**Background**

Regional block works cast foamed concrete in cakes and need to saw them into building blocks. Hand-fed saws are too slow and leave the blocks uneven. The works ask for a two-lane gantry saw that takes cakes from a forklift and hands back cut stacks.

**Goals**

- Cut 100 m³ in an eight-hour shift with both lanes running.
- Take cakes two high in each lane. Each cake is 600 mm high and cast slightly over 1400 × 1200 mm. All four sides are trimmed.
- Produce upright blocks of 200 × 300 × 600 mm, kerf included, with an error under 1 mm.
- Carry up to 2000 kg of cakes at each cutting place.
- Hold one load waiting before the cut and one after it in each lane.
- Allow work under the raised saw without relying on power or brakes.
- Put a stop device within reach along each lane.

**Constraints**

- The hall offers 17 m along the lanes, 7.5 m across them and 4 m of height, with everything at the ends of its travel. The floor may be opened to a depth of 400 mm.
- The forklift sets cakes down at no more than 750 mm.
- The supply is 400 V three-phase, 17 kW connected.
- Abrasive dust is everywhere. Protection is IP54.
- The mass without cakes is at most 10 t, for the floor slab.
- The works fences the area.
- Twenty lines are built a year, at a factory cost of about 100,000 euros each.
- The maker builds welded machinery. It pays for no special tooling, and its mill faces about 2 m in one setting.

The designer's answer:

**What a shift asks of one cut**

Two stacks hold 2 × 1.4 × 1.2 × 1.2 = 4.03 m³, so 100 m³ means 25 cycles and leaves 19 minutes for each. The cakes are already one block high, so every cut is vertical. There are eight planes 200 mm apart one way and five planes 300 mm apart the other way. The heaviest load is 2000 kg of cakes on a carrier of about 200 kg.

**Turn the cake or add a second saw**

Cuts in two directions need either two saws in each lane or a cake that turns. A second pair of saws adds two portals, two lifts and two saw drives, which the cost aim does not allow. I turn the cake.

It cannot turn between the conveyors. The carrier plate is 1480 × 1280 mm with a diagonal of 1957 mm, and the table's rails under it measure about 1.9 m from corner to corner, while the conveyor rails end 825 mm either side of the table's axis. Moving them back would open a gap into which the 100 mm wheels drop. So the table rides on a carriage across the lanes and turns 1190 mm to the side, clear of the conveyor ends. The portal there is 2000 mm clear, which leaves 21 mm each side.

Both carriages share one bed and travel in step. Each has a switch that stops both when they are 30 mm out of step.

**A band with two useful runs**

A disc that cuts 1200 mm deep would be over 2.4 m across. A band needs only to be lowered. With its wheels lying flat, both runs pass through the stack, so both must fall on block joints. The smallest spacing that 200 and 300 both divide is 600 mm, which sets the wheels at 599.3 mm for a 0.7 mm band. The 13 planes then take eight strokes, five one way and three the other.

A stroke is 1299 mm, down at 30 mm/s and back at 100 mm/s, or 56 s. Eight strokes, the moves and the plate change come to about 9 minutes.

The band bends with 210,000 × 0.7 / 600 = 245 MPa. A die spring compressed by 22 mm at 438 N/mm pulls it with 9.6 kN. That is 4.8 kN a run, or 156 MPa on the 44 × 0.7 mm left at the gullets. A 4 kW motor drives through V-belts at 250/90, giving 518 rpm and 16 m/s.

The wheels are S355 plate, flame cut, milled all round and balanced, with a 0.3 mm crown that centres the band. Hubs and axles are turned from C45, and pulleys from cast iron. Each hub runs on two sealed spherical roller bearings.

**Lifting an overhanging saw**

The saw frame is welded mainly from box sections 80 mm wide, with 1740 mm between its legs for a carrier turned to 1480 mm. I estimate 740 kg, or 7.3 kN. Two 16B chains lift it from one cross shaft, so both sides rise together. The lift motor gives 10.2 N m × 100 × 0.66 × 0.97 / 0.069 m = 9.4 kN.

The chains pull 541 mm behind the saw's middle. Over guide blocks 640 mm apart this puts 7.3 × 541 / 640 / 2 = 3.1 kN on each of the four blocks, which is light for size 35, rated for some 50 kN.

For work underneath, a 30 mm pin is pushed through one column below a striker. It carries the whole saw at 7.3 kN × 30 mm / 2650 mm³ = 83 MPa, and a switch keeps the lift off until the pin is withdrawn.

**Carriage and table**

The bed, carriage, slewing ring and table stack up to rails 484 mm above the floor only because the bed stands 360 mm down in a trench. On the floor itself, the carrier's top would rise from 650 to 1010 mm.

The bed beams are 100 × 300 × 5 mm boxes. Under a 7 kN guide block in the longest span, 1410 mm, one bends by about 0.05 mm.

About 2.9 t moves on each carriage. Rack and pinion give 2.39 N m × 50 × 0.85 / 0.04 m = 2.5 kN, against about 1.7 kN for 0.5 m/s² and friction. The table has some 700 kg m², so reaching 14 degrees/s in one second takes 170 N m. The reducer's limit of 180 N m gives 180 × 6 × 0.93 = 1000 N m at the ring.

**Carriers, rails and shuttles**

Powered rollers under 2.2 t would fill about 13 m in each lane. Instead, wheeled plates run on light rail, and one chain in each conveyor pulls a shuttle with a pawl. Its gearmotor gives 5.1 × 43 × 22/13 × 0.85 / 0.089 = 3.5 kN. The plate's drag brakes take 590 N of this; they keep the plate against the pawl and hold it where it is left.

On the table, a check rail squares the plate and a coned bolt locates it. The plate's top is a grooved plywood liner. The teeth end 3 mm into its 9 mm grooves and meet no steel.

**Made with saw, laser and one mill**

At twenty lines a year nothing is tooled. Frames are sawn S235 sections and laser-cut plate, welded. Box sections keep the mass down. Seats for guides and slewing rings are milled 2.5 mm deep after welding. The bed's rail strips are 1920 and 2000 mm long, to suit the mill. Bed, portal and saw frame each need more than one setting, and how their seats are lined up between settings is still to be worked out.

The cost aim also settles the sharing of parts. One guide size serves the bed, lift and band tension, one chain size serves lifts and conveyors, and the two carriages are alike, turned back to back.

**Dust, cables and stops**

Guide blocks are wiped. The bearings of the band's wheels and guides and the slewing ring are sealed. Scrapers clean the band before each wheel, and dust falls through slots in the pans. A terminal box behind each portal feeds trailing cables to the saw and the carriage. The table's leads rise through the slewing ring. Each conveyor has a rope-pull stop over its full length, in lane A one on each side, and any stop cuts all the drives and drops the brakes.

**Building and servicing**

The bed gets its racks, rails and guide blocks, and is then set in the trench and anchored. Carriage, conveyors and portal follow, lane by lane. Each saw is built aside, screwed to its four guide blocks and bolted to its chains. The chain covers go on last in each lane. To change a band, each wheel pan drops after four screws, the spring nuts run back and the band comes off downwards.

**Check against the brief**

- Output: met by calculation, 25 cycles of 9 minutes in 3.8 of the 8 hours. The 30 mm/s feed is to be tested; at half of it the shift's work takes 6.2 hours.
- Block size: met, with planes 200 and 300 mm apart, kerf included, through cakes cast 600 mm high.
- Error under 1 mm: not shown, and to be tested. This is the weakest point. The band is free over 1771 mm between guides, so 10 N sideways moves it 10 × 1771 / (4 × 4820) = 0.9 mm. Neighbouring cuts can stray apart, which makes 1.8 mm on a block. More tension would cost band life, so a wider band, pulled harder at the same stress, must be worked out before release, with the sideways force taken from a trial cut. The table's gears have 0.6 mm of play, or 1.3 mm at 700 mm from the centre, so the drive presses the table against its stop screw before the brake drops.
- 2000 kg a table: to be tested with a full load; the drives have the force for it.
- Waiting loads: met, one before and one after in each lane.
- Work under the saw: missed for the raised saw. The pin holds it only when it is let down to just above the pin, with the wheel pans 1.33 m above the floor, so fitters work crouched. From its raised place the saw would first fall 0.58 m onto the pin, so nobody may work under it there. The pin must sit about 0.58 m higher, close under the raised striker. Its holes in the column at that height, and the strength of pin and striker against the drop that is left, have to be worked out.
- Stops along the lanes: missed in height. The ropes hang 330 mm above the floor, where ISO 13850 asks for at least 0.6 m, and 57 mm inside the edges of passing plates. Ropes and switches must move up and outwards. Every rope runs the conveyor's full length, 6.6 m at the infeed and 6.7 m at the outfeed. Between the lanes lane A's ropes serve both. One rope a conveyor would leave that lane's outer side with none, so its two conveyors each have a second rope-pull stop there.
- Hall: met, with 15.4 of 17 m along, 6.8 of 7.5 m across at both ends of travel and 3.58 of 4 m high with the saw on its top stops.
- Trench: met, 360 of 400 mm.
- Loading height: met, 650 of 750 mm.
- Supply: met on paper, by ratings of 16.84 of 17 kW. The motors are rated at 16.6 kW, 8.3 kW a lane, and the 24 V controls at 0.24 kW. Motor ratings are shaft power, so the draw with losses has yet to be worked out. Carriage and table stand still during a cut, so the full sum is never drawn at once. The two table motors have 0.55 kW each, because 0.75 kW would bring the sum to 17.24 kW. Each can still bring 550 × 0.5 × 0.93 / 0.244 rad/s = 1050 N m to the ring, which is more than the reducer's limit allows and about six times the 170 N m that the turn takes.
- IP54: to be tested. The small guide bearings turn at 9700 rpm in dust, and their life is unproved.
- Mass: estimated at 8.5 of 10 t, to be weighed.
- Cost: not costed. The parts and hours have to be priced against the 100,000 euros before release. The turning table, shared parts and untooled processes serve it.

The model that follows still has the low pin and the low ropes. I will not release it for building until both are changed.

design.py (build123d, millimetres) builds the pieces and their assembly, and ends with product, the parts list, where each made piece names the folder of its shop programs. Part 1 of 5:

FILE: design.py
"""Twin-lane gantry band saw with rotary tables, for cakes of foamed concrete.

x runs across the lanes and y along them. Heights are given above the shop floor; the bed stands in a trench.
"""
import math
from collections import defaultdict

from build123d import *


X, Y, Z = Vector(1, 0, 0), Vector(0, 1, 0), Vector(0, 0, 1)
SIDES = (-1, 1)
STANDING = (Align.CENTER, Align.CENTER, Align.MIN)
HANGING = (Align.CENTER, Align.CENTER, Align.MAX)

# ---- Layout
TRENCH = 360  # the sleepers lie this far under the feet
LANE_PITCH = 2375
LANES = {"A": 0, "B": -LANE_PITCH}
BLOCK, BLOCKS, KERF = (200, 300, 600), (7, 4, 2), 4

# ---- Standard parts
CLEAR = {5: 5.5, 6: 6.6, 8: 9, 10: 11, 12: 13.5, 16: 17.5, 20: 22}
PITCH = {5: 0.8, 6: 1, 8: 1.25, 10: 1.5, 12: 1.75, 16: 2, 24: 3}
CAP_HEAD = {5: (8.5, 4), 6: (10, 5), 8: (13, 6), 10: (16, 8), 12: (18, 10), 16: (24, 14)}  # ISO 4762: head, key
HEXAGON = {8: (13, 5.3, 6.8), 10: (16, 6.4, 8.4), 12: (18, 7.5, 10.8), 16: (24, 10, 14.8), 20: (30, 12.5, 18), 24: (36, 15, 21.5)}  # flats, ISO 4017 head, ISO 4032 nut
PLAIN_WASHER, BALL_WASHER = (13, 24, 2.5), (17, 30, 9.5)  # bore, outside, height: ISO 7089 M12, DIN 6319 C and D M16
SUNK_HEAD = 13.44  # ISO 10642 M6
KEYS = {28: (8, 7, 4, 3.3), 35: (10, 8, 5, 3.3), 50: (14, 9, 5.5, 3.8)}  # DIN 6885: width, height, depth in shaft and hub
KEY_LENGTH, LONG_KEY, SHAFT_LEAD_IN, SLIP_FIT = 40, 100, 0.4, 0.1
SWITCH_D, SWITCH_PITCH, SWITCH_REACH, SWITCH_TAIL = 18, 1, 18, 22  # IEC 60947-5-2 barrel
SWITCH_LUG, SWITCH_HIGH, SWITCH_GAP = (40, 120, 6), 100, 4
BUFFER_D, BUFFER_L, BUFFER_STUD = 40, 60, 28
VENT = 5
CHAIN_PITCH, CHAIN_HIGH, CHAIN_WIDE, CHAIN_INSIDE, CHAIN_ROLLER = 25.4, 21, 25.4, 17, 15.9  # ISO 606 16B-1, inner links
SPROCKET_WIDE, SPROCKET_HUB, SET_SCREW, COLLAR = 16.2, 24, 8, 14
ANCHOR_BACK, ANCHOR_HOLES, ANCHOR_TABS = 15.9, 50.8, (74, 24, 3.1)  # ISO 606 16B attachment K1: platform, holes, tabs
ANCHOR_PLATE = (80, 15)
GUIDE_WIDE, GUIDE_HIGH, GUIDE_SEAT = 34, 29, 20  # size 35 profile rail
GUIDE_PITCH = 80
SEAT = 2.5  # milled off the seats of rails, guide blocks and slewing rings after welding
RUNNER_WIDE, RUNNER_LONG, RUNNER_TOP, RUNNER_HOLES = 100, 112, 48, (82, 62)  # size 35 flange block
WASHER_T = 5
RIVET_NUT = (9, 13, 5)  # M6: hole, length as set, start of the thread
EARTH_LUG_T, EARTH_BARREL, EARTH_LEAD = 2, (25, 0, 4), 5
TRAILING_CABLE, CABINET_LEAD, MOTOR_LEAD, CONTROL_LEAD, SENSOR_LEAD, OIL_LINE = 28, 20, 12, 7, 5, 4

# ---- Conveyor; sections are width, height, wall
TRESTLE, TIE, TRACK, HANGER, SLIDE_BAR = (80, 43, 5), (50, 50, 5), (60, 40, 3), (100, 60, 3), (40, 20, 2)  # the track is cold-formed, EN 10162
TRESTLE_WIDE, TRESTLE_HIGH, TIE_TOP, CLIP_HOLES = 1280, 420, 200, 110
FOOT, FOOT_OUT, FOOT_HOLE = (120, 90, 8), 10, 38
STATION, BAY, FIRST_BAY, HEAD_STATION = 720, 864, 855, 5950
BAYS = [FIRST_BAY + k * BAY for k in range(6)]
END_TRESTLES = [0, STATION, HEAD_STATION, HEAD_STATION + STATION]
TRESTLE_TO_TABLE, RAIL_TO_TABLE = 890, 825
CONVEYOR_AT = {"infeed": -TRESTLE_TO_TABLE - END_TRESTLES[-1], "outfeed": TRESTLE_TO_TABLE}
SENSOR_BAY = {"infeed": BAYS[4], "outfeed": BAYS[2]}
GAUGE, RAIL_HIGH, RAIL_HEAD, RAIL_WEB = 1000, 63.5, 32, 6  # GB/T 11264 light rail, 9 kg/m
RAIL_TOP, SENSOR_X = TRESTLE_HIGH + RAIL_HIGH, -GAUGE / 2 - 42
RAIL_RAMP, WHEEL_STOP, STOP_INSET = (80, 4), (30, 30, 40), 80  # the infeed's stops are inset, so that the pawl rises behind a plate that stands at them
INFEED_LONG, OUTFEED_LONG = 5915, 6865
TRACK_OUT, TRACK_TOP = 150, 540
TRACK_LOW = TRACK_TOP - TRACK[0]
SLIDE_BAR_LONG, YOKE_T = 5600, 8
HANGER_LONG, BEARER_X, BEARER_OVER, JACK_SLEEVE = 400, 140, 60, (20, 3)
BEARER_LONG = STATION + 2 * BEARER_OVER
BEARER_TOP = TRESTLE_HIGH - TRESTLE[1] - HANGER[1]
PILLOW_AXIS, PILLOW_HOLES, PILLOW_BASE, PILLOW_R = 47.6, 127, 18, 46  # UCP207
PILLOW_RING, FLANGE_RING, ENCODER_RING, HOLLOW_SHAFT = (35, 48, 34), (50, 63, 38), (50, 62, 48), (50, 75, 150)  # bore, outside, width
SHAFT_D, SHAFT_LONG, SHAFT_Z = 35, 350, BEARER_TOP + PILLOW_AXIS
TAIL_SHAFT, HEAD_SHAFT, JACK_Z = 552, HEAD_STATION + 520, 352
TAKE_UP = 60
BEARER_SLOTS = [BEARER_OVER + 540 + s * PILLOW_HOLES / 2 for s in SIDES]
CONVEYOR_TEETH, MOTOR_TEETH, DRIVE_CHAIN_X = 22, 13, 65
GEARMOTOR_Y, GEARMOTOR_Z, GEARMOTOR_AXIS = 6300, 170, 120
GEARMOTOR_HOLES = [(x, y) for x in (205, 295) for y in (-120, 120)]
CRADLE_X, CRADLE_T, STAY_X, STAY_LONG = (130, 350), 12, (230, 315), 360
CRADLE_SLOT, CRADLE_EARTH = 30, (330, 180)
SHUTTLE_SWITCH_X = -96
ROPE_SWITCH, ROPE_HOLES, ROPE_BRACKET, ROPE_LUG = (100, 64, 60), 130, (160, 50, 8), (55, 30, 6)
ROPE_Z, ROPE_OUT, ROPE_D, ROPE_ASIDE = 330, 43, 3, 50
ROPE_TRESTLES = {"infeed": [END_TRESTLES[0], *BAYS[1::2], END_TRESTLES[-1]], "outfeed": [END_TRESTLES[-1], *BAYS[::-2], END_TRESTLES[0]]}  # the switch's, then the lugs'
ROPE_SIDES = {"A": SIDES, "B": SIDES[:1]}  # between the lanes, lane A's ropes serve both

# ---- Shuttle, measured from the pawl's pivot
SHUTTLE_ROLLER, SHUTTLE_STUD, SHUTTLE_SHANK, STUD_PITCH = 52, 20, 40.5, 1.5  # KR52
SHUTTLE_Z = TRACK_LOW + TRACK[2] + SHUTTLE_ROLLER / 2
SHUTTLE_ENDS, SHUTTLE_BAR, SHUTTLE_INSIDE = (-190, 1080), (60, 20), 176  # the bars run between the tracks' toes, which are welded against a gauge bar
SHUTTLE_ROLLERS, SHUTTLE_TIES, SHUTTLE_ANCHOR, SHUTTLE_TIE = (420, 960), (-140, 140, 690), 1040, (60, 8)
PAWL_T, PAWL_NOSE, PAWL_TAIL, PAWL_DUCK, PAWL_HUB, PAWL_PLAY = 12, (80, 68), 160, 18, (26.9, 3.2), 3
PAWL_PIN = 20
TRACK_STOP, TRACK_STOP_HOLES, EXTENSION_LONG = (45, 30, 25), 22, OUTFEED_LONG - INFEED_LONG

# ---- Bottom plate
PLATE, PLATE_TOP, PLATE_AT = (1480, 1280, 6), 650, {"infeed": -3615, "outfeed": 3500}
LINER_T, LINER_EDGE, LINER_SINK, LINER_GROOVE = 12, 20, 16, (8, 9)
PLATE_UNDER, PLATE_GAP = PLATE_TOP - LINER_T - PLATE[2], 55
PLATE_INSIDE = (PLATE[0] - 2 * TRESTLE[1], PLATE[1] - 2 * TRESTLE[1])
WHEEL_BAR_X, WHEEL_BAR_T, WHEELBASE, PLATE_WHEEL, PLATE_STUD, PLATE_SHANK = 470, 20, 840, 100, 24, 45
WHEEL_NECK, WHEEL_FLANGE = 12, (120, 10)
PLATE_AXLE = RAIL_TOP + PLATE_WHEEL / 2
BRAKE_BLOCK, BRAKE_START, BRAKE_X, BRAKE_BORE, BRAKE_THREAD = (45, 115), 62, 496, 21, 36
BRAKE_PLUG, BRAKE_SPRING, LOCATOR_SLOT = (20, 35), (10, 20, 62), (42, 30.4)
RIB_LONG = 2 * (WHEEL_BAR_X - WHEEL_BAR_T)

# ---- Bed
BED_LONG, BED_END, BED_Y, BED_CAP = 6000, 1510, 450, 15
BED_MID, BED_BEAM_LONG = BED_END - BED_LONG / 2, BED_LONG - 2 * BED_CAP
BED_BEAM, SLEEPER, BED_TIE, RAIL_STRIP, RACK_BEAM = (100, 300, 5), (120, 60, 4), (100, 100, 4), (60, 20), (60, 60, 8)
SLEEPER_LONG, SLEEPER_BEVEL, SLEEPER_HOLE = 1400, 55, 35
SLEEPERS, BED_TIES, BED_TIE_TOP = (75, 1185, 2295), (200, 1000, 1800, 2600), -130  # from each end
BED_RAIL_LONG, RAIL_SEAT = 2960, RAIL_STRIP[1] - SEAT
MID_STRIP_LONG = 1920  # the strips are butt-welded from lengths that the gantry mill faces in one setting
END_STRIP_LONG = BED_RAIL_LONG - MID_STRIP_LONG // 2
RACK_MODULE, RACK_BAR, RACK_TEETH, PINION_TEETH, BACKLASH = 4, 40, 183, 20, 0.1  # teeth
RACK_LONG = round(RACK_TEETH * math.pi * RACK_MODULE)
RACK_HOLES, RACK_SCREW, RACK_HOLE = range(25, RACK_LONG, 250), 21, 10  # ISO 273 coarse, to set the mesh
RACK_START = {"A": -112, "B": -78}  # teeth from the pinion to the rack's inner end
RACK_Y, RACK_Z = RACK_MODULE * PINION_TEETH / 2, BED_TIE_TOP + RACK_BEAM[1]
BRACKET_T, BRACKET_HOLES, BED_BUFFER_Z = 15, (-100, -40), 68
TRAVERSE_RANGE, TURNING_PLACE, HOME_Y = (-1200, 300), -1190, BED_Y + BED_BEAM[0] / 2 + 22
TRAVERSE_FLAGS, TRAVERSE_FLAG_Z = (TRAVERSE_RANGE[0] - 40, 0, TRAVERSE_RANGE[1] + 40), -25  # home and both limits

# ---- Carriage
CARRIAGE, DECK_ARM, DRIVE_BEARER, DUCT = (100, 100, 4), (40, 40, 4), (60, 60, 4), (140, 60, 3)
CARRIAGE_X, CARRIAGE_WIDE, CARRIAGE_BEAMS = 610, 1320, (-470, -240, 240, 470)
CARRIAGE_EDGE, CARRIAGE_INSIDE = CARRIAGE_X + CARRIAGE[0] / 2, 2 * CARRIAGE_X - CARRIAGE[0]
RUNNER_X, PAD, PAD_OVER = 730, (240, 140, 25), 70
PAD_Z, PAD_LAND = RAIL_SEAT + RUNNER_TOP - SEAT, 60
CARRIAGE_TOP = PAD_Z + PAD[2] + CARRIAGE[1]
DECK, DECK_ARM_LONG, DECK_SCREWS = (650, 1320, 6), 810, (30, 280, 630)
DRIVE_PLATE, DRIVE_PLATE_X, DRIVE_BEARER_LONG, SERVO_X, SERVO_CIRCLE = (450, 300, 15), 965, 590, 860, 90
SERVO_Z = CARRIAGE_TOP + DECK[2] - DRIVE_PLATE[2]
PINION_WIDE, PINION_BORE, PINION_Z = 45, 28, RACK_Z + 2
TAIL_LONG, TAIL_Y, DUCT_Y = 880, -345, -192
STEP_SWITCH_X, STEP_FLAG, DUCT_SIDE, DUCT_Z = -1560, (60, 20), DUCT_Y + DUCT[0] / 2, CARRIAGE_TOP - DUCT[1] / 2  # switch and flag
GREASE_BLOCK, GREASE_AT, GREASE_HOLES, GREASE_PAD_T = (60, 160, 15), (590, -300), 185, 8
GREASE_PORTS = range(-68, 0, 15)
TRAY, TRAY_AT, TRAY_T, TRAY_EARTH = (370, 190, 100), (-1235, -115), 3, (162, 65)
JUNCTION, JUNCTION_HOLES = (240, 130, 145), 270
TRAY_NUTS = [(-JUNCTION_HOLES / 2, 0), (JUNCTION_HOLES / 2, 0), TRAY_EARTH]
RING_PLATE_X, RING_PLATE_WIDE, RING_PLATE_T, CABLE_HOLE = (-490, 540), 560, 25, 300

# ---- Rotary table
RING_MODULE, RING_TEETH, TURN_TEETH, TURN_BACKLASH = 6, 108, 18, 0.3
RING_Z, RING_HIGH, RING_STEP, RING_BORE, RING_RACE = CARRIAGE_TOP + RING_PLATE_T - SEAT, 72, 13, 430, 528
RING_SEAT, HUB_PILOT = (RING_BORE - 0.2, 540), RING_RACE + 2.3  # both rings sit on pilots with 0.2 of play
INNER_CIRCLE, OUTER_CIRCLE, RING_SCREWS, INNER_RING_HIGH = 470, 590, 8, 48
TURN_X, TURN_CIRCLE, TURN_PINION_Z = -RING_MODULE * (RING_TEETH + TURN_TEETH) / 2, 165, RING_Z + 16
TABLE, TABLE_LONG, TABLE_RAIL_LONG, TABLE_CROSS_Y = (80, 120, 4), 1500, 1620, 110
TABLE_INSIDE, TABLE_UNDER, TABLE_END_Y = GAUGE - TABLE[0], TRESTLE_HIGH - TABLE[1], (TABLE_LONG - TABLE[0]) / 2
HUB_PLATE_D, HUB_PLATE_T, LEAD_HOLE_X = 630, 20, 100
TABLE_SHEET, SHEET_SCREWS = (900, TABLE_LONG, 3), (-380, 380)
BOLT_D, BOLT_TOP, BOLT_STROKE, BOLT_CASE, BOLT_HOLES, BOLT_CONE = 30, 626, 80, (60, 235), 70, (8, 30)
FLANGE_PLAY, RAIL_LEAD_IN, CHECK_RAIL, CHECK_FLARE, CHECK_LUGS = 0.2, (100, 3), (20, 1200, 20), (100, 5), (-450, -150, 150, 450)
GUIDING_RAIL_X = WHEEL_BAR_X + WHEEL_NECK + FLANGE_PLAY + RAIL_HEAD / 2
CHECK_X = WHEEL_BAR_X + WHEEL_NECK - WHEEL_FLANGE[1] - FLANGE_PLAY
WHEEL_SWITCH_Y, WHEEL_SWITCH_Z = 450, 500
DOG, DOG_LONG, DOG_AT, STOP_T, STOP_GAP, STOP_HOLES = 30, 85, (485, -435), 12, 10, (40, 78)

# ---- Portal
PORTAL_X, PORTAL_CLEAR, PORTAL_TOP, LOW_BEAM_Z = -1010, 2000, 2975, 2000
COLUMN, PORTAL_BEAM, RAIL_CHANNEL = (250, 200, 8), (250, 200, 6), (180, 62, 10)
COLUMN_Y, COLUMN_OUT = (PORTAL_CLEAR + COLUMN[1]) / 2, PORTAL_CLEAR / 2 + COLUMN[1]
COLUMN_FOOT, COLUMN_ANCHORS, COLUMN_CAP = (420, 320, 20), (350, 250), 15
CHANNEL_Z, CHANNEL_FACE = (270, 3066), COLUMN[0] / 2 + RAIL_CHANNEL[1]
LIFT_RAIL_Z, LIFT_RAIL_LONG, LIFT_RANGE = 340, 2720, (-724, 596)
SAW_DOWN, SAW_UP, LIFT_SWITCHES = -719, 580, (-721, 570)  # the teeth go 3 into the liner's grooves, and 8 on the stops
LUG_T, STOP_OUT, STOP_IN = 12, 32, 72
STOP_LUG, STOP_LUG_Z, STOP_BOLT, STRIKER, STRIKER_IN, STRIKER_Z = (58, 36, 25), 875, 65, (58, 50, 20), 79, 40
PIN_D, PIN_LONG, PIN_HOLE, PIN_IN, PIN_Z, PIN_STROKE = 30, 450, 30.5, 62, 1650, 55
PIN_SLOT, PIN_BOSS, PIN_BOSS_LONG, WING_SCREW = (PIN_STROKE + 8, 9, 4), (45, 7), 40, 20
LIFT_SHAFT_D, LIFT_SHAFT_END, REDUCER_AXIS, REDUCER_PAD, REDUCER_HOLES = 50, 1300, 127.5, (220, 240, 15), (170, 184)
LIFT_Z, REDUCER_FOOT = PORTAL_TOP + REDUCER_PAD[2] + REDUCER_AXIS, 17
COUPLING_Y, COUPLING_D, COUPLING_LONG, ENCODER_Y, ENCODER_LUG = 260, 85, 110, -230, (45, -55)
UPRIGHT, BRACKET_FOOT, BRACKET_SCREWS, FLANGE_HOLES, FLANGE_T = (220, 205, 20), (250, 170, 12), (170, 80), 111, 20  # ISO 3228, bore 50
LIFT_TEETH, CHAIN_Y, IDLER_Z, IDLER_BORE, IDLER_RING = 17, 1290, 362, 20, 18
IDLER_PLATE, IDLER_PAD_T, IDLER_SCREWS, IDLER_JACK_Z = (140, 200, 15), 25, (95, 130), 476
COVER_R, COVER_T, COVER_Y, COVER_LOW, COVER_NOTCH, COVER_EDGE = 100, 2, (1205, 1365), 240, 2890, 40
COVER_POSTS, COVER_HOLE, POST_D, HOOD_Z = (700, 1550, 2500), 7, 20, LIFT_Z + 30
SWITCH_BAR = (40, 6)
FLAG = (60, 60, 6)
TERMINAL_BOX, TERMINAL_Z, TERMINAL_HOLES, COLUMN_EARTH = (300, 160, 120), 1000, 330, (50, 1300)

# ---- Saw frame
SAW_X, SAW_DEEP, SAW_LONG, SAW_CLEAR, SAW_Z = -400, 680, 2860, 1740, (1530, 2980)
SQUARE, TOP_BEAM, INNER_POST, POST_CAP = (80, 80, 4), (80, 180, 4), (80, 160, 4), 3
POST_X, POST_Y, INNER_Y = (SAW_DEEP - SQUARE[0]) / 2, (SAW_LONG - SQUARE[0]) / 2, (SAW_CLEAR + INNER_POST[1]) / 2
RUNG_LONG, SIDE_RUNG_LONG = SAW_DEEP - 2 * SQUARE[0], (SAW_LONG - SAW_CLEAR) / 2 - SQUARE[0] - INNER_POST[1]
LOW_RUNG_Z, MID_RUNG_Z, MOTOR_RUNG_Z = SAW_Z[0] + SQUARE[1] / 2, 2210, 1820
RUNNER_PLATE, RUNNER_PLATE_OVER, RUNNER_LAND, RUNNER_Z = (280, 120, 20), 65, 52, (1720, 2360)
LIFT_ARM, LIFT_LUG_WIDE, ANCHOR_Z = (60, 60, 4), 106, 2110
PUMP_X, PUMP_HOLES = 30, 150
SAW_BOX = (120, 120, 80)
WHEEL_DECK_T, PAN_T, PAN_LOW, PAN_START, PAN_SIDE = 12, 2, 1340, 1000, 1390
WHEEL_DECK_Z = SAW_Z[0] - WHEEL_DECK_T
IDLE_NOSE = [(SAW_DEEP / 2, PAN_SIDE), (240, 1490), (-240, 1490), (-SAW_DEEP / 2, PAN_SIDE)]
DRIVE_NOSE = [(SAW_DEEP / 2, PAN_SIDE), (190, 1690), (10, 1690), (-SAW_DEEP / 2, PAN_SIDE)]
PAN_POSTS = [(s * x, y) for s in SIDES for x, y in ((322, 1025), (300, 1365))]
GUARD_LUG, GUARD_SCREW_IN, GUARD_SCREWS = (30, 160, 6), 30, (50, 130)
DUST_SLOT, DUST_PITCH, DUST_SLOTS, DUST_Y = (300, 8), 30, 19, 1200  # too narrow for a finger, ISO 13857

# ---- Band and wheels
BAND_SPACING, BAND_T, BAND_WIDE, TOOTH_PITCH, WHEEL_Y = 600, 0.7, 54, 40, 1100
WHEEL_D, WHEEL_T, WHEEL_CROWN, WHEEL_RIM, SPOKES, SPOKE, WHEEL_Z = BAND_SPACING - BAND_T, 40, 0.3, 30, 6, 45, 1380
BAND_BACK = WHEEL_Z + WHEEL_T
HUB_D, HUB_LONG, HUB_FLANGE, HUB_FLANGE_T, HUB_CIRCLE, HUB_DEPTH, HUB_LIP = 110, 110, 170, 25, 140, 100, 72
BEARING = (40, 80, 28)  # 22208-2RS
SPACER_LONG = HUB_DEPTH - 2 * BEARING[2]
AXLE_SHOULDER, AXLE_HEAD, AXLE_HEAD_T, AXLE_PILOT, AXLE_CIRCLE, AXLE_SEAT = 50, 90, 38, 30, 64, 5
AXLE_LONG, AXLE_SPIGOT = SAW_Z[0] + AXLE_SEAT - WHEEL_Z, AXLE_PILOT - 0.2
BIG_PULLEY, SMALL_PULLEY, PULLEY_BOSS, PULLEY_WIDE, PULLEY_Z = 250, 90, 56, 35, WHEEL_Z + WHEEL_T + HUB_FLANGE_T
GROOVES, GROOVE_TOP, GROOVE_DEEP, GROOVE_OVER, GROOVE_ANGLE = (10, 25), 12.9, 13.8, 2.75, 36  # ISO 4183 SPA
SAW_MOTOR_AT, SAW_MOTOR_AXIS, SAW_MOTOR_FEET, SAW_MOTOR_HOLES, SAW_MOTOR_SHAFT = (100, 1605), 112, 190, (70, 210), 60  # IEC 112M
MOTOR_PLATE, MOTOR_FOOT_T = (260, 310, 12), 14
# Places in a leg are measured from the wheel's axis, outwards, and from the top of the deck.
AXLE_PLATE, AXLE_PLATE_Y, AXLE_CLAMPS = (300, 25), (-125, 190), 180
SLIDE, SLIDE_Y, SLIDE_WINDOW, SLIDE_LAND, SLIDE_RANGE = (360, 20), (-110, 205), 100, 76, (-18, 15)
SLIDE_RAIL_X, SLIDE_RAIL_Y, SLIDE_RAIL_LONG, SLIDE_RAIL_SEAT, SLIDE_BLOCKS = 130, -130, 360, (380, 44), (-55, 150)
SLIDE_Z = RUNNER_TOP - 2 * SEAT
SLIDE_TOP = SLIDE_Z + SLIDE[1]
ROCKER, ROCKER_Y, ROCKER_PLAY, PIVOT_PIN, PIVOT_LUG = (100, 30), (-95, 195), 0.2, (16, 140), (44, 18, 20)
PIVOT_Y, PIVOT_Z, TRACKING_Y, LOCKING_Y = -75, AXLE_SEAT + ROCKER[1] / 2, 135, 175
BAND_SWITCH, DECK_EARTH = (85, 238), (-130, 1500)
TENSION_Z, TENSION_LUG, TENSION_ROD, TENSION_ANCHOR = 100, (100, 20), 330, 250
SPRING, SPRING_FREE, SPRING_FLANGE, SPRING_SPIGOT = (38, 63, 80), 102, (65, 8), (36, 30)  # ISO 10243: bore, outside, fitted length
GUIDE_PAD, GUIDE_PAD_Z, GUIDE_SCREWS, GUIDE_ARM_T = (60, 100, 12), 1585, 56, 20
SHELF, SHELF_Z, THRUST_LUG = (90, 55, 12), 1430, 44
BAND_ROLLER, ROLLER_SPACER, ROLLER_SLOT, ROLLER_GAP, THRUST_GAP = (12, 32, 15.9), (18, 2.5, 14), (6, 12.5), 0.1, 0.5  # 3201-2RS
ROLLER_SPOTS = [(s * ((BAND_ROLLER[1] + BAND_T) / 2 + ROLLER_GAP), 0) for s in SIDES]
SCRAPER, SCRAPER_BAR, SCRAPER_X, SCRAPER_SCREWS = (85, WHEEL_T, 3), (30, 210, 8), -235, (10, 30)

# ---- Keyed sockets with their plugs: side of the box, place along it, height, lead
PLUG_LONG, PLUG_WALL = 20, 5
TERMINAL_SOCKETS = {"lift motor": (X, -35, 16, MOTOR_LEAD), "encoder": (X, -60, 16, CONTROL_LEAD), "saw down": (Y, 90, 16, SENSOR_LEAD), "saw up": (Y, 115, 16, SENSOR_LEAD),
                    "saw": (Y, 0, 60, TRAILING_CABLE), "carriage": (-X, 30, 78, TRAILING_CABLE), "infeed motor": (-X, -55, 16, MOTOR_LEAD), "infeed switch": (-X, -55, 42, SENSOR_LEAD),
                    "outfeed motor": (-X, 55, 16, MOTOR_LEAD), "outfeed switch": (-X, 55, 42, SENSOR_LEAD), "earth": (X, COLUMN_EARTH[0], 16, EARTH_LEAD),
                    "infeed shuttle": (-X, -30, 29, SENSOR_LEAD), "outfeed shuttle": (-X, 30, 29, SENSOR_LEAD), "pin": (X, -35, 42, SENSOR_LEAD),
                    "infeed stop": (-X, -60, 66, CONTROL_LEAD), "outfeed stop": (-X, 60, 66, CONTROL_LEAD),
                    "drives in": (Y, -60, 60, TRAILING_CABLE), "control in": (Y, -110, 60, CABINET_LEAD), "encoders in": (Y, 55, 60, CABINET_LEAD), "earth in": (Y, -85, 16, EARTH_LEAD)}
SAW_SOCKETS = {"supply": (-X, 30, 40, TRAILING_CABLE), "motor": (Y, -30, 40, MOTOR_LEAD), "pump": (-Y, 0, 16, CONTROL_LEAD), "band": (-Y, -30, 16, SENSOR_LEAD),
               "earth": (Y, -30, 16, EARTH_LEAD)}
CARRIAGE_SOCKETS = {"locator": (-Y, 90, 16, CONTROL_LEAD), "home": (-Y, 62, 16, SENSOR_LEAD), "turned": (-Y, 34, 16, SENSOR_LEAD), "table motor": (-Y, 6, 16, MOTOR_LEAD),
                    "servo": (-Y, -22, 16, MOTOR_LEAD), "straight": (-Y, -50, 16, SENSOR_LEAD), "supply": (-Y, -85, 30, TRAILING_CABLE), "earth": (X, -40, 30, EARTH_LEAD),
                    "wheel 1": (-Y, 90, 42, SENSOR_LEAD), "wheel 2": (-Y, 62, 42, SENSOR_LEAD), "in step": (-Y, 34, 60, SENSOR_LEAD)}
ROPE_SOCKETS = {"stop": (Y, 0, 16, CONTROL_LEAD), "next": (Y, 30, 16, CONTROL_LEAD)}  # a link plug closes the second where no switch follows
# On motors, encoder and pump: place, direction, lead
GEARMOTOR_PLUG, LIFT_MOTOR_PLUG, SAW_MOTOR_PLUG = ((385, 135, 0), Y, MOTOR_LEAD), ((-360, 200, 0), -Z, MOTOR_LEAD), ((-165, 0, 140), -X, MOTOR_LEAD)
GEARMOTOR_EARTH = ((355, 135, -25), Y, EARTH_LEAD)
SERVO_PLUG, TURN_MOTOR_PLUG = ((325, 0, -75), X, MOTOR_LEAD), ((170, -170, -125), -X, MOTOR_LEAD)
ENCODER_PLUG, PUMP_PLUG = ((-65, 0, 0), -X, CONTROL_LEAD), ((-55, -45, -30), -X, CONTROL_LEAD)
OIL_OUTLETS = [((-55, -70 - 16 * k, -60 + 6 * k), -X, OIL_LINE) for k in range(4)]
GREASE_OUTLETS = [((-GREASE_BLOCK[0] / 2, y, GREASE_BLOCK[2] / 2), -X, OIL_LINE) for y in GREASE_PORTS]


# ======== Features that many pieces share

def grid(wide, long, x=0, y=0):
    """The corners of a rectangle of holes."""
    return [(x + a * wide / 2, y + b * long / 2) for a in SIDES for b in SIDES]


def circle(d, count, start=0, x=0, y=0):
    """The places on a bolt circle."""
    turns = [math.radians(start + 360 * k / count) for k in range(count)]
    return [(x + d / 2 * math.cos(t), y + d / 2 * math.sin(t)) for t in turns]


def guide_holes(length):
    """The screws along a profile rail."""
    count = int((length - 40) // GUIDE_PITCH)
    return [(length - count * GUIDE_PITCH) / 2 + k * GUIDE_PITCH for k in range(count + 1)]


def pitch_radius(teeth):
    return CHAIN_PITCH / 2 / math.sin(math.pi / teeth)


def bar(kind, size, length, bevel=0, holes=()):
    """A sawn length of stock along Z. bevel shortens it at both ends towards +Y; holes are (place, way in, diameter, depth)."""
    with BuildPart() as piece:
        with BuildSketch():
            if kind == "box":
                wide, high, wall = size
                RectangleRounded(wide, high, 2 * wall)
                RectangleRounded(wide - 2 * wall, high - 2 * wall, wall, mode=Mode.SUBTRACT)
            elif kind == "channel":
                wide, high, wall = size
                Rectangle(wide, high, align=(Align.CENTER, Align.MIN))
                with Locations((0, wall)):
                    Rectangle(wide - 2 * wall, high, align=(Align.CENTER, Align.MIN), mode=Mode.SUBTRACT)
            elif kind == "angle":
                wide, high, wall = size
                Polygon((0, 0), (wide, 0), (wide, wall), (wall, wall), (wall, high), (0, high), align=None)
            elif kind == "rect":
                Rectangle(*size)
            else:
                Circle(size[0] / 2)
                if kind == "tube":
                    Circle(size[0] / 2 - size[1], mode=Mode.SUBTRACT)
        spare = size[1] if bevel else 0
        extrude(Pos(0, 0, -spare) * piece.pending_faces.pop(), amount=length + 2 * spare)
        if bevel:
            slope = math.tan(math.radians(bevel))
            split(bisect_by=Plane((0, 0, 0), z_dir=(0, -slope, 1)))
            split(bisect_by=Plane((0, 0, length), z_dir=(0, -slope, -1)))
        for place, way, d, depth in holes:
            with Locations(Plane(place, z_dir=way)):
                Cylinder(d / 2, depth, align=STANDING, mode=Mode.SUBTRACT)
    piece.part.stock = (kind, size, length, bevel, holes)
    return piece.part


def tube(size, length, holes=()):
    """A length of box section with a vent for welding in its -Y wall."""
    return bar("box", size, length, holes=[((0, -size[1] / 2, 40), Y, VENT, size[2]), *holes])


def plate(outline, thickness, *holes, radius=0):
    """A flat piece on Z = 0. The outline is (wide, long) or a list of corners; holes are (diameter, places)."""
    with BuildPart() as piece:
        with BuildSketch() as flat:
            if isinstance(outline, list):
                Polygon(*outline, align=None)
            else:
                Rectangle(*outline)
            if radius:
                fillet(flat.vertices(), radius)
            for d, places in holes:
                with Locations(*places):
                    Circle(d / 2, mode=Mode.SUBTRACT)
        extrude(amount=thickness, dir=Z)
    return piece.part


def slotted(outline, thickness, size, places, rotation=0):
    """A plate with slots; their size is the travel and the width."""
    with BuildPart() as piece:
        add(plate(outline, thickness))
        with BuildSketch():
            with Locations(*places):
                SlotCenterToCenter(*size, rotation=rotation)
        extrude(amount=thickness, mode=Mode.SUBTRACT)
    return piece.part


def corners(x0, x1, y0, y1):
    return [(x0, y0), (x1, y0), (x1, y1), (x0, y1)]


def turned(profile):
    """A body of revolution about Z from (radius, z) corners."""
    with BuildPart() as piece:
        with BuildSketch(Plane.XZ):
            Polygon(*profile, align=None)
        revolve(axis=Axis.Z)
    return piece.part


def disc(d, z0, z1, plane=Plane.XY, mode=Mode.ADD):
    """Adds a cylinder from z0 to z1 along the plane's normal to the piece being built."""
    with Locations(plane.offset(z0)):
        Cylinder(d / 2, z1 - z0, align=STANDING, mode=mode)


def block(x, y, z, mode=Mode.ADD):
    """Adds a box between pairs of bounds to the piece being built."""
    with Locations((x[0], y[0], z[0])):
        Box(x[1] - x[0], y[1] - y[0], z[1] - z[0], align=Align.MIN, mode=mode)


def bores(d, places, z0, z1):
    """Cuts holes along Z in the piece being built."""
    with Locations(*[(x, y, z0) for x, y in places]):
        Cylinder(d / 2, z1 - z0, align=STANDING, mode=Mode.SUBTRACT)


def keyed_bore(d, z0, z1, plane=Plane.XY):
    """Cuts a bore with its DIN 6885 keyway towards +X."""
    wide, _, _, deep = KEYS[d]
    disc(d, z0, z1, plane, Mode.SUBTRACT)
    with Locations(plane.offset(z0)):
        Box(d / 2 + deep, wide, z1 - z0, align=(Align.MIN, Align.CENTER, Align.MIN), mode=Mode.SUBTRACT)


def key_place(d, z):
    """Where a key lies in a shaft along Z: on its +X side."""
    return Location(Plane((d / 2 - KEYS[d][2], 0, z), x_dir=Z, z_dir=X))


def keyseat(d, z, length=KEY_LENGTH, plane=Plane.XY):
    """Cuts the seat of a round-ended key in the shaft being built."""
    add(plane.location * key_place(d, z) * make_key(d, length), mode=Mode.SUBTRACT)


def shaft(d, length, seats, journal=0):
    """Bright h9 bar, as slow insert bearings take it, along Z with keyseats (middle, length); journal is the length at its far end that is ground to a slip fit."""
    r, end, lead = d / 2, (d - SLIP_FIT * bool(journal)) / 2, SHAFT_LEAD_IN
    near = [(r - lead, 0), (r, lead)]
    far = [(r, length - journal - 1), (end, length - journal)] * bool(journal) + [(end, length - lead), (end - lead, length)]
    with BuildPart() as piece:
        add(turned([(0, 0), *near, *far, (0, length)]))
        for z, long in seats:
            keyseat(d, z, long)
    piece.part.stock = (d, length, seats, (near, far))
    return piece.part


def plug(point, way, lead):
    """Adds a keyed socket with its plug and cord grip to the unit being built."""
    disc(lead + 2 * PLUG_WALL, 0, PLUG_LONG - 6, Plane(point, z_dir=way))
    disc(lead + PLUG_WALL, 0, PLUG_LONG, Plane(point, z_dir=way))


def box_plug(size, side, along, height, lead):
    """Place, direction and lead of a plug on a wiring box."""
    return (side.X * (size[0] / 2 - 2) or along, side.Y * (size[1] / 2 - 2) or along, height), side, lead


def gear(module, teeth, wide, backlash):
    """An involute spur gear of 20 degrees on Z = 0, with a tooth on +X; under the base circle its flanks follow the hob's tip."""
    pitch, angle = module * teeth / 2, math.radians(20)
    base, root, tip = pitch * math.cos(angle), pitch - 1.25 * module, pitch + module
    start, steps = max(base, root), 4 if root < base else 2
    half = (math.pi * module / 2 - backlash) / 2 / pitch
    flank = []
    nose, sunk = 0.2 * module, 1.05 * module
    for lean in (math.radians(degrees) for degrees in (0, 25, 45, 60) if root < base):
        side, height = sunk * math.tan(lean) + nose * math.sin(lean), pitch - sunk - nose * math.cos(lean)
        rolled = sunk * (math.tan(angle) + math.tan(lean)) + nose / math.cos(angle)
        flank.append((math.hypot(side, height), half + rolled / pitch - math.atan2(side, height)))
    for r in (start + (tip - start) * (k / steps) ** 1.5 for k in range(steps + 1)):
        roll = math.acos(base / r)
        flank.append((r, half + math.tan(angle) - angle - math.tan(roll) + roll))

    def spot(r, turn, k):
        return r * math.cos(turn + k * math.tau / teeth), r * math.sin(turn + k * math.tau / teeth)

    foot, crest = flank[0][1], flank[-1][1]
    with BuildPart() as piece:
        with BuildSketch():
            with BuildLine():
                for k in range(teeth):
                    for s in SIDES:
                        points = [spot(r, s * turn, k) for r, turn in flank]
                        for n in range(0, len(points) - 1, 2):
                            ThreePointArc(*points[n:n + 3])
                    ThreePointArc(spot(tip, -crest, k), spot(tip, 0, k), spot(tip, crest, k))
                    ThreePointArc(spot(root, foot, k), spot(root, 0, k + 0.5), spot(root, -foot, k + 1))
            make_face()
        extrude(amount=wide, dir=Z)
    return piece.part


def wrap(r1, r2, span, z0, z1):
    """All that a taut loop encloses round a wheel at the origin and one at X = span."""
    lean = math.asin((r1 - r2) / span)
    a, b = (r1 * math.sin(lean), r1 * math.cos(lean)), (span + r2 * math.sin(lean), r2 * math.cos(lean))
    with BuildPart() as piece:
        with BuildSketch(Plane.XY.offset(z0)):
            with BuildLine():
                Line(b, a)
                ThreePointArc(a, (-r1, 0), (a[0], -a[1]))
                Line((a[0], -a[1]), (b[0], -b[1]))
                ThreePointArc((b[0], -b[1]), (span + r2, 0), b)
            make_face()
        extrude(amount=z1 - z0, dir=Z)
    return piece.part


def motor_body(d, length):
    """A finned three-phase motor from Z = 0, with its fan cowl at the far end."""
    cowl = round(0.3 * length)
    with BuildPart() as piece:
        disc(d, length - cowl, length)
        fillet(piece.edges().sort_by(Axis.Z)[-1], d / 10)
        disc(0.68 * d, length - 3, length, mode=Mode.SUBTRACT)
        with Locations((0, 0, length - 3)), GridLocations(d / 9, 0, 5, 1):
            Box(4, 0.7 * d, 2, align=STANDING)
        disc(d - 30, 0, length - cowl)
        disc(d - 8, 0, 16)
        with Locations((0, 0, 22)), PolarLocations(d / 2 - 11, 20, 9):
            Box(16, 4, length - cowl - 28, align=STANDING)
    return piece.part


# ======== Standard parts

def make_cap_screw(d, length):
    head, key = CAP_HEAD[d]
    with BuildPart() as screw:
        disc(d, -length, 0)
        disc(head, 0, d)
        with BuildSketch(Plane.XY.offset(d)):
            RegularPolygon(key / 2, 6, major_radius=False)
        extrude(amount=-0.55 * d, mode=Mode.SUBTRACT)
    return screw.part


def make_button_screw(length):
    with BuildPart() as screw:  # ISO 7380 M6
        add(turned([(0, -length), (3, -length), (3, 0), (5.25, 0), (5.25, 0.5), (4.6, 1.6), (2.2, 3.3), (0, 3.3)]))
        with BuildSketch(Plane.XY.offset(3.3)):
            RegularPolygon(2, 6, major_radius=False)
        extrude(amount=-2, mode=Mode.SUBTRACT)
    return screw.part


def make_sunk_screw(length):
    with BuildPart() as screw:  # ISO 10642 M6
        add(turned([(0, -length), (3, -length), (3, 3 - SUNK_HEAD / 2), (SUNK_HEAD / 2, 0), (0, 0)]))
        with BuildSketch():
            RegularPolygon(2, 6, major_radius=False)
        extrude(amount=-2.5, mode=Mode.SUBTRACT)
    return screw.part


def make_wing_screw():
    half = [(7, 4), (19, 10), (19, 19), (10, 19), (3, 9)]
    with BuildPart() as screw:  # DIN 316 M8
        disc(8, -WING_SCREW, 0)
        disc(15, 0, 9)
        with BuildSketch(Plane.XZ):
            Polygon(*half, *[(-x, y) for x, y in reversed(half)], align=None)
        extrude(amount=2, both=True)
    return screw.part


def make_bolt(d, length):
    flats, head, _ = HEXAGON[d]
    with BuildPart() as bolt:
        with BuildSketch():
            RegularPolygon(flats / 2, 6, major_radius=False)
        extrude(amount=head)
        disc(d, -length, 0)
    return bolt.part


def make_nut(d):
    flats, _, high = HEXAGON[d]
    with BuildPart() as nut:
        with BuildSketch():
            RegularPolygon(flats / 2, 6, major_radius=False)
        extrude(amount=high)
        disc(d, 0, high, mode=Mode.SUBTRACT)
    return nut.part


def make_stud(d, length):
    with BuildPart() as stud:
        Cylinder(d / 2, length, align=HANGING)
    return stud.part


def make_set_screw():
    with BuildPart() as screw:  # ISO 4026 M8
        Cylinder(4, SET_SCREW, align=HANGING)
        chamfer(screw.edges().sort_by(Axis.Z)[0], 0.6)
        with BuildSketch():
            RegularPolygon(2, 6, major_radius=False)
        extrude(amount=-4, mode=Mode.SUBTRACT)
    return screw.part


def make_key(d, length=KEY_LENGTH):
    with BuildPart() as key:
        with BuildSketch():
            SlotOverall(length, KEYS[d][0])
        extrude(amount=KEYS[d][1])
    return key.part


def make_washer(bore, outside, high):
    with BuildPart() as washer:
        disc(outside, 0, high)
        Hole(bore / 2)
    return washer.part


def make_end_washer():
    return make_washer(CLEAR[10], 48, WASHER_T)


def make_die_spring(size):
    """Its coils are drawn as a sleeve."""
    return make_washer(*size)


def make_rivet_nut():
    """Flush head on Z = 0; the bulge behind the wall is left off."""
    d, long, thread = RIVET_NUT
    with BuildPart() as nut:
        disc(d, -long, 0)
        disc(6, -long, 0, mode=Mode.SUBTRACT)
        disc(6.5, -thread, 0, mode=Mode.SUBTRACT)
    return nut.part


def make_earth_lug():
    reach, _, axis = EARTH_BARREL
    with BuildPart() as lug:
        disc(13, 0, EARTH_LUG_T)
        block((0, 12), (-axis, axis), (0, EARTH_LUG_T))
        disc(2 * axis - 0.5, 10, reach, Plane((0, 0, axis), z_dir=X))
        Hole(CLEAR[6] / 2)
    return lug.part


def make_buffer():
    with BuildPart() as buffer:
        disc(BUFFER_D, 0, BUFFER_L)
        fillet(buffer.edges().sort_by(Axis.Z)[-1], 4)
        disc(10, -BUFFER_STUD, 0)
    return buffer.part


def make_proximity_switch():
    with BuildPart() as switch:
        with BuildSketch():
            RegularPolygon(12, 6, major_radius=False)
        extrude(amount=4)
        disc(SWITCH_D, -SWITCH_REACH, SWITCH_TAIL)
    return switch.part


def make_guide_rail(length):
    with BuildPart() as rail:
        block((-GUIDE_WIDE / 2, GUIDE_WIDE / 2), (0, length), (0, GUIDE_HIGH))
        with Locations(*[(s * GUIDE_WIDE / 2, length / 2, 16) for s in SIDES]):
            Box(8, length, 8, mode=Mode.SUBTRACT)
        with Locations(*[(0, y, GUIDE_HIGH) for y in guide_holes(length)]):
            CounterBoreHole(CLEAR[8] / 2, 7, GUIDE_HIGH - GUIDE_SEAT)
    return rail.part


def make_guide_block():
    half = GUIDE_WIDE / 2 + 0.05
    with BuildPart() as runner:
        block((-34, 34), (-RUNNER_LONG / 2, RUNNER_LONG / 2), (7.5, RUNNER_TOP - 1))
        block((-RUNNER_WIDE / 2, RUNNER_WIDE / 2), (-41, 41), (30, RUNNER_TOP))
        block((-half, half), (-RUNNER_LONG, RUNNER_LONG), (0, GUIDE_HIGH + 0.05), Mode.SUBTRACT)
        with Locations(*[(s * half, 0, 16) for s in SIDES]):
            Box(8, RUNNER_LONG, 7.9)
        bores(10, grid(*RUNNER_HOLES), 30, RUNNER_TOP)
    return runner.part


def make_track_roller(d, wide, neck, stud, shank, flange=None):
    """A stud-type roller: its shoulder on Z = 0, a plain h7 shank and a fine thread below. The tyre turns on the stud; they are one solid here."""
    with BuildPart() as roller:
        disc(d, neck, neck + wide)
        chamfer(roller.edges().sort_by(Axis.Z)[-1], 1)
        disc(stud + 8, 0, neck)
        disc(stud, -shank, 0)
        if flange:
            disc(flange[0], neck - flange[1], neck)
        with BuildSketch(Plane.XY.offset(neck + wide)):
            RegularPolygon(stud / 4, 6, major_radius=False)
        extrude(amount=-6, mode=Mode.SUBTRACT)
    return roller.part


def make_band_roller():
    """A double-row ball bearing with its seals set back; both rings are one solid here."""
    bore, outside, wide = BAND_ROLLER
    with BuildPart() as bearing:
        add(make_washer(*BAND_ROLLER))
        with BuildSketch(Plane.XY, Plane.XY.offset(wide - 0.5)):
            Circle(outside / 2 - 3)
            Circle(bore / 2 + 3.2, mode=Mode.SUBTRACT)
        extrude(amount=0.5, mode=Mode.SUBTRACT)
    return bearing.part


def make_sprocket(teeth, bore=None):
    """A 16B sprocket about its middle plane; with a bore it has a hub on +Z, a keyway and a set screw."""
    r, seat, half = pitch_radius(teeth), CHAIN_ROLLER / 2 + 0.1, SPROCKET_WIDE / 2
    with BuildPart() as sprocket:
        with BuildSketch():
            Circle(r + 7)
            with PolarLocations(r, teeth):
                Circle(seat, mode=Mode.SUBTRACT)
                Polygon((-3, -7), (9, -12.5), (9, 12.5), (-3, 7), align=None, mode=Mode.SUBTRACT)
        extrude(amount=half, both=True)
        if bore:
            disc(bore + 34, half, half + SPROCKET_HUB)
            keyed_bore(bore, -half, half + SPROCKET_HUB)
            disc(8, 0, bore, Plane((0, 0, half + SPROCKET_HUB / 2), z_dir=X), Mode.SUBTRACT)
        else:
            Hole(20)
    return sprocket.part


def make_ring(bore, outside, wide):
    """One ring of a bearing or an encoder, about its middle plane."""
    with BuildPart() as ring:
        Cylinder(outside / 2, wide)
        Hole(bore / 2)
    return ring.part


def make_collar_ring(size, keyed=False):
    """A ring about its middle plane, drawn out on +Z into a collar for a set screw."""
    bore, outside, wide = size
    with BuildPart() as ring:
        disc(outside, -wide / 2, wide / 2 + COLLAR)
        Hole(bore / 2)
        if keyed:
            keyed_bore(bore, -wide, wide)
        disc(8, 0, outside, Plane((0, 0, (wide + COLLAR) / 2), z_dir=Y), Mode.SUBTRACT)
    return ring.part


def make_chain(teeth_1, teeth_2, span):
    """A closed roller chain; its links are drawn as one band with a window for each, without outer plates and pin ends."""
    r1, r2, half = pitch_radius(teeth_1), pitch_radius(teeth_2), CHAIN_HIGH / 2
    links = int((span - 4 * CHAIN_PITCH) / CHAIN_PITCH)
    with BuildPart() as chain:
        add(wrap(r1 + half, r2 + half, span, -CHAIN_WIDE / 2, CHAIN_WIDE / 2))
        add(wrap(r1 - half, r2 - half, span, -CHAIN_WIDE, CHAIN_WIDE), mode=Mode.SUBTRACT)
        for x, r in ((0, r1), (span, r2)):
            with Locations((x, 0)):
                Cylinder(r + 7.2, CHAIN_INSIDE, mode=Mode.SUBTRACT)
        with Locations((span / 2, 0)), GridLocations(CHAIN_PITCH, 0, links, 1):
            Box(CHAIN_PITCH - CHAIN_ROLLER, 3 * max(r1, r2), CHAIN_INSIDE, mode=Mode.SUBTRACT)
    return chain.part


def make_chain_anchor():
    """An outer link with K1 tabs; the chain runs along Y through the origin."""
    (span, wide, thick), inside = ANCHOR_TABS, CHAIN_WIDE / 2 + 0.05
    with BuildPart() as anchor:
        block((-span / 2, span / 2), (-wide / 2, wide / 2), (ANCHOR_BACK - thick, ANCHOR_BACK))
        for x in (-inside - thick, inside):
            block((x, x + thick), (-wide / 2, wide / 2), (0, ANCHOR_BACK))
            with BuildSketch(Plane.YZ.offset(x)):
                SlotCenterToCenter(CHAIN_PITCH, CHAIN_HIGH)
            extrude(amount=thick)
        bores(CLEAR[8], [(s * ANCHOR_HOLES / 2, 0) for s in SIDES], 0, ANCHOR_BACK)
    return anchor.part


ANCHOR_SCREWS = grid(ANCHOR_HOLES, 2 * CHAIN_PITCH)  # two outer links in a row


def make_switch_lug():
    wide, long, thick = SWITCH_LUG
    return plate(corners(-wide / 2, wide / 2, 0, long), thick, (SWITCH_D, [(0, SWITCH_HIGH)]))


# ======== Conveyor

def make_leg():
    length = TRESTLE_HIGH - FOOT[2]
    with BuildPart() as leg:
        add(bar("channel", TRESTLE, length))
        split(bisect_by=Plane((0, 0, length), z_dir=(0, -1, -1)))
    leg.part.stock = ("channel", TRESTLE, length, (0, 45), ())
    return leg.part


def make_foot():
    return plate(FOOT[:2], FOOT[2], (CLEAR[12], [(FOOT_HOLE, 0)]), radius=5)


def make_top_bar():
    """Clips in the holes beside each rail hold it to gauge until it is welded."""
    places = [TRESTLE_WIDE / 2 + x + aside for x, aside in grid(GAUGE, CLIP_HOLES)]
    return bar("channel", TRESTLE, TRESTLE_WIDE, 45, [((0, 0, z), Y, CLEAR[12], TRESTLE[2]) for z in places])


def make_tie_bar():
    return bar("angle", TIE, TRESTLE_WIDE - 2 * TRESTLE[2])


def make_light_rail(length, ramp=False, lead_in=False):
    """The ramp receives the wheels from the table, whose end dips under them; the lead-ins, ground on the head's sides, steer their flanges."""
    half = [(RAIL_HIGH / 2, 0), (RAIL_HIGH / 2, 5), (RAIL_WEB / 2, 11), (RAIL_WEB / 2, 46), (RAIL_HEAD / 2, 49), (RAIL_HEAD / 2, RAIL_HIGH)]
    with BuildPart() as rail:
        with BuildSketch() as section:
            Polygon(*half, *[(-x, y) for x, y in reversed(half)], align=None)
            fillet(section.vertices().group_by(Axis.Y)[-1], 6)
        extrude(amount=length)
        if ramp:
            with BuildSketch(Plane.YZ):
                Polygon((RAIL_HIGH - RAIL_RAMP[1], 0), (RAIL_HIGH, 0), (RAIL_HIGH, RAIL_RAMP[0]), align=None)
            extrude(amount=RAIL_HEAD, both=True, mode=Mode.SUBTRACT)
        if lead_in:
            (long, deep), side = RAIL_LEAD_IN, RAIL_HEAD / 2
            with BuildSketch(Plane((0, RAIL_HIGH, length / 2), x_dir=X, z_dir=-Y)):
                Polygon((side, length / 2 - long), (side, length / 2), (side - deep, length / 2), align=None)
                mirror(about=Plane.YZ)
                mirror(about=Plane.XZ)
            extrude(amount=RAIL_HIGH / 2, dir=-Y, mode=Mode.SUBTRACT)
    return rail.part


def make_wheel_stop():
    return bar("rect", WHEEL_STOP[:2], WHEEL_STOP[2])


def track(length, stops):
    """A channel with parallel flanges for the shuttle's rollers, which have 2 of play and run clear of its corners; drilled for the blocks that stop them."""
    return bar("channel", TRACK, length, holes=[((0, 0, z + s * TRACK_STOP_HOLES / 2), Y, CLEAR[10], TRACK[2]) for z in stops for s in SIDES])


def make_track():
    return track(INFEED_LONG, (TRACK_STOP[0] / 2, INFEED_LONG - TRACK_STOP[0] / 2))


def make_track_extension():
    return track(EXTENSION_LONG, [EXTENSION_LONG / 2])


def make_track_stop():
    long, high, thick = TRACK_STOP
    return bar("rect", (high, thick), long, holes=[((0, thick / 2, (long + s * TRACK_STOP_HOLES) / 2), -Y, 10, thick) for s in SIDES])


def make_track_post():
    return bar("channel", TRACK, TRACK_LOW - TRESTLE_HIGH)


def make_track_yoke():
    high, inside = TRACK_LOW - TRESTLE_HIGH, TRACK_OUT - TRACK[1]
    half = [(TRACK_OUT, -30), (TRACK_OUT, high), (inside, high), (inside - 20, 0)]
    return plate(half + [(-x, y) for x, y in reversed(half)], YOKE_T)


def make_chain_slide():
    return bar("box", SLIDE_BAR, SLIDE_BAR_LONG)


def make_hanger():
    over = JACK_Z - BEARER_TOP - HANGER[1] / 2
    return bar("box", HANGER, HANGER_LONG, holes=[((HANGER[0] / 2, over, HANGER_LONG / 2 + s * BEARER_X), -X, JACK_SLEEVE[0], HANGER[0]) for s in SIDES])


def make_jack_sleeve():
    return bar("tube", JACK_SLEEVE, HANGER[0])


def make_bearer():
    with BuildPart() as bearer:
        add(bar("channel", TRESTLE, BEARER_LONG))
        with BuildSketch(Plane.XZ):
            with Locations(*[(0, z) for z in BEARER_SLOTS]):
                SlotCenterToCenter(TAKE_UP, CLEAR[12], rotation=90)
        extrude(amount=-TRESTLE[2], mode=Mode.SUBTRACT)
    bearer.part.stock = ("channel", TRESTLE, BEARER_LONG, 0, ())
    return bearer.part


def make_motor_stay():
    return bar("angle", TIE, STAY_LONG)

def make_motor_cradle():
    """The gearmotor slides in its slots, to tension the short chain."""
    y0, y1 = (y - GEARMOTOR_Y for y in (HEAD_STATION + 30, HEAD_STATION + STATION - 30))
    with BuildPart() as cradle:
        add(plate(corners(*CRADLE_X, y0, y1), CRADLE_T, (6, [CRADLE_EARTH]), radius=6))
        with BuildSketch():
            with Locations(*GEARMOTOR_HOLES):
                SlotCenterToCenter(CRADLE_SLOT, CLEAR[12], rotation=90)
        extrude(amount=CRADLE_T, mode=Mode.SUBTRACT)
    return cradle.part


def make_tail_shaft():
    return shaft(SHAFT_D, SHAFT_LONG, [(SHAFT_LONG / 2 + SPROCKET_HUB / 2, KEY_LENGTH)])


def make_head_shaft():
    return shaft(SHAFT_D, SHAFT_LONG, [(SHAFT_LONG / 2 + SPROCKET_HUB / 2 - x, KEY_LENGTH) for x in (0, DRIVE_CHAIN_X)])


def make_pillow_block():
    with BuildPart() as housing:
        block((-24, 24), (-83.5, 83.5), (-PILLOW_AXIS, PILLOW_BASE - PILLOW_AXIS))
        block((-14, 14), (-42, 42), (-PILLOW_AXIS, 0))
        disc(2 * PILLOW_R, -16, 16, Plane.YZ)
        disc(48.1, -30, 30, Plane.YZ, Mode.SUBTRACT)
        bores(CLEAR[12], [(0, s * PILLOW_HOLES / 2) for s in SIDES], -PILLOW_AXIS, 0)
    return housing.part


def make_conveyor_gearmotor():
    """Foot-mounted cycloidal reducer and motor along X; the origin is where its axis meets the lane's middle."""
    with BuildPart() as case:
        add(Plane.YZ.offset(300) * motor_body(190, 275))
        disc(90, 95, 140, Plane.YZ)
        disc(140, 140, 300, Plane.YZ)
        disc(196, 240, 290, Plane.YZ)
        block((160, 280), (-55, 55), (-GEARMOTOR_AXIS, 0))
        block((150, 320), (-140, 140), (-GEARMOTOR_AXIS, 18 - GEARMOTOR_AXIS))
        block((340, 430), (70, 135), (-45, 45))
        plug(*GEARMOTOR_PLUG)
        plug(*GEARMOTOR_EARTH)
        bores(CLEAR[12], GEARMOTOR_HOLES, -GEARMOTOR_AXIS, 20 - GEARMOTOR_AXIS)
        disc(SHAFT_D + 0.1, 95, 150, Plane.YZ, Mode.SUBTRACT)
    return case.part


def make_gearmotor_shaft():
    """Along Z from inside the reducer; the sprocket's middle plane is Z = 0."""
    with BuildPart() as output:
        disc(SHAFT_D, DRIVE_CHAIN_X - 150, 36)
        keyseat(SHAFT_D, SPROCKET_HUB / 2)
    return output.part


def make_shuttle_bar():
    high, thick = SHUTTLE_BAR
    return plate(corners(*SHUTTLE_ENDS, -high / 2, high / 2), thick, (CLEAR[10], [(0, 0)]), (SHUTTLE_STUD, [(x, 0) for x in SHUTTLE_ROLLERS]), radius=8)


def make_shuttle_tie():
    return plate((SHUTTLE_INSIDE, SHUTTLE_TIE[0]), SHUTTLE_TIE[1])


def make_anchor_tie():
    return plate((SHUTTLE_INSIDE, ANCHOR_PLATE[0]), ANCHOR_PLATE[1], (CLEAR[8], ANCHOR_SCREWS))


def make_pawl():
    """Its heavy tail rests on a tie and holds the nose up; a plate that it passes on its way back presses the nose down."""
    (reach, high), low = PAWL_NOSE, SHUTTLE_TIE[1] - SHUTTLE_BAR[0] / 2
    outline = [(-PAWL_TAIL, low), (18, low), (reach, high - 34), (reach, high), (-20, 24), (-PAWL_TAIL, -8)]
    return plate(outline, PAWL_T, (PAWL_HUB[0] + 0.3, [(0, 0)]), radius=3)


def make_pawl_pin():
    return bar("round", (PAWL_PIN,), SHUTTLE_INSIDE, holes=[((0, 0, 0), Z, 10, 20), ((0, 0, SHUTTLE_INSIDE), -Z, 10, 20)])


def make_pawl_hub():
    return bar("tube", PAWL_HUB, SHUTTLE_INSIDE - 1)


def make_rope_bracket():
    return plate(ROPE_BRACKET[:2], ROPE_BRACKET[2], (6, [(s * ROPE_HOLES / 2, 0) for s in SIDES]), radius=5)


def make_rope_lug():
    long, wide, thick = ROPE_LUG
    return plate(corners(0, long, -wide / 2, wide / 2), thick, (8, [(ROPE_OUT, 0)]), radius=2)


# ======== Bottom plate and its load

LINER_SCREWS = grid(PLATE[0] - 2 * LINER_EDGE, PLATE[1] - 2 * LINER_EDGE)  # outside every cut


def make_plate_skin():
    return plate(PLATE[:2], PLATE[2], (6, LINER_SCREWS), radius=3)


def make_plate_liner():
    """Plywood with a groove under each cut, so that the teeth pass right through the cake and meet no steel; it is renewed when worn."""
    wide, deep = LINER_GROOVE
    with BuildPart() as liner:
        add(plate(PLATE[:2], LINER_T))
        with BuildSketch(Plane.XY.offset(LINER_T)):
            with GridLocations(BLOCK[0], 0, BLOCKS[0] + 1, 1):
                Rectangle(wide, PLATE[1])
            with GridLocations(0, BLOCK[1], 1, BLOCKS[1] + 1):
                Rectangle(PLATE[0], wide)
        extrude(amount=-deep, mode=Mode.SUBTRACT)
        with Locations(*[(x, y, LINER_T) for x, y in LINER_SCREWS]):
            CounterSinkHole(CLEAR[6] / 2, LINER_SINK / 2, counter_sink_angle=90)
    return liner.part


def make_plate_end():
    return bar("channel", TRESTLE, PLATE_INSIDE[0], bevel=-45)


def make_plate_side():
    return bar("channel", TRESTLE, PLATE_INSIDE[1], bevel=-45)


def make_wheel_bar():
    top, axle = PLATE_UNDER - PLATE_AXLE, WHEELBASE / 2
    low = top - TRESTLE[0] + 6
    half = [(axle - 240, low), (axle - 180, -28), (axle + 30, -28), (axle + 90, low), (PLATE_INSIDE[1] / 2, low), (PLATE_INSIDE[1] / 2, top)]
    return plate(half + [(-x, y) for x, y in reversed(half)], WHEEL_BAR_T, (PLATE_STUD, [(s * axle, 0) for s in SIDES]))


def make_plate_rib():
    """The locator's bolt places the plate along the rails only; its slot leaves it free across them."""
    with BuildPart() as rib:
        add(bar("channel", TRESTLE, RIB_LONG))
        with BuildSketch(Plane.XZ):
            with Locations((0, RIB_LONG / 2)):
                SlotOverall(*LOCATOR_SLOT, rotation=90)
        extrude(amount=-TRESTLE[2], mode=Mode.SUBTRACT)
    rib.part.stock = ("channel", TRESTLE, RIB_LONG, 0, ())
    return rib.part


BRAKE_OFFSET = BRAKE_X - WHEEL_BAR_X - BRAKE_BLOCK[0] / 2


def make_brake_block():
    side, long = BRAKE_BLOCK
    return bar("rect", (side, side), long, holes=[((0, BRAKE_OFFSET, long), -Z, d, deep) for d, deep in ((BRAKE_BORE, long), (24, BRAKE_THREAD))])


def make_brake_plug():
    return bar("round", BRAKE_PLUG[:1], BRAKE_PLUG[1])


def make_block():
    """The cakes are drawn as cut, with open kerfs and broken edges."""
    with BuildPart() as piece:
        Box(BLOCK[0] - KERF, BLOCK[1] - KERF, BLOCK[2], align=STANDING)
        chamfer(piece.edges(), 5)
    return piece.part


# ======== Bed

def make_sleeper():
    _, high, wall = SLEEPER
    nose = high / 2 * math.tan(math.radians(SLEEPER_BEVEL))
    length = round(SLEEPER_LONG - 2 * nose)
    anchors = [((0, -high / 2, length / 2 + s * (SLEEPER_LONG / 2 - SLEEPER_HOLE)), Y, CLEAR[16], wall) for s in SIDES]
    return bar("box", SLEEPER, length, SLEEPER_BEVEL, anchors)


def make_bed_beam():
    return bar("box", BED_BEAM, BED_BEAM_LONG, holes=[((0, -BED_BEAM[1] / 2, BED_BEAM_LONG / 2), Y, VENT, BED_BEAM[2])])


def make_bed_cap():
    return plate(BED_BEAM[:2], BED_CAP, (12, [(0, BED_BEAM[1] / 2 + z) for z in BRACKET_HOLES]), radius=10)


def make_bed_tie():
    return tube(BED_TIE, 2 * BED_Y - BED_BEAM[0])
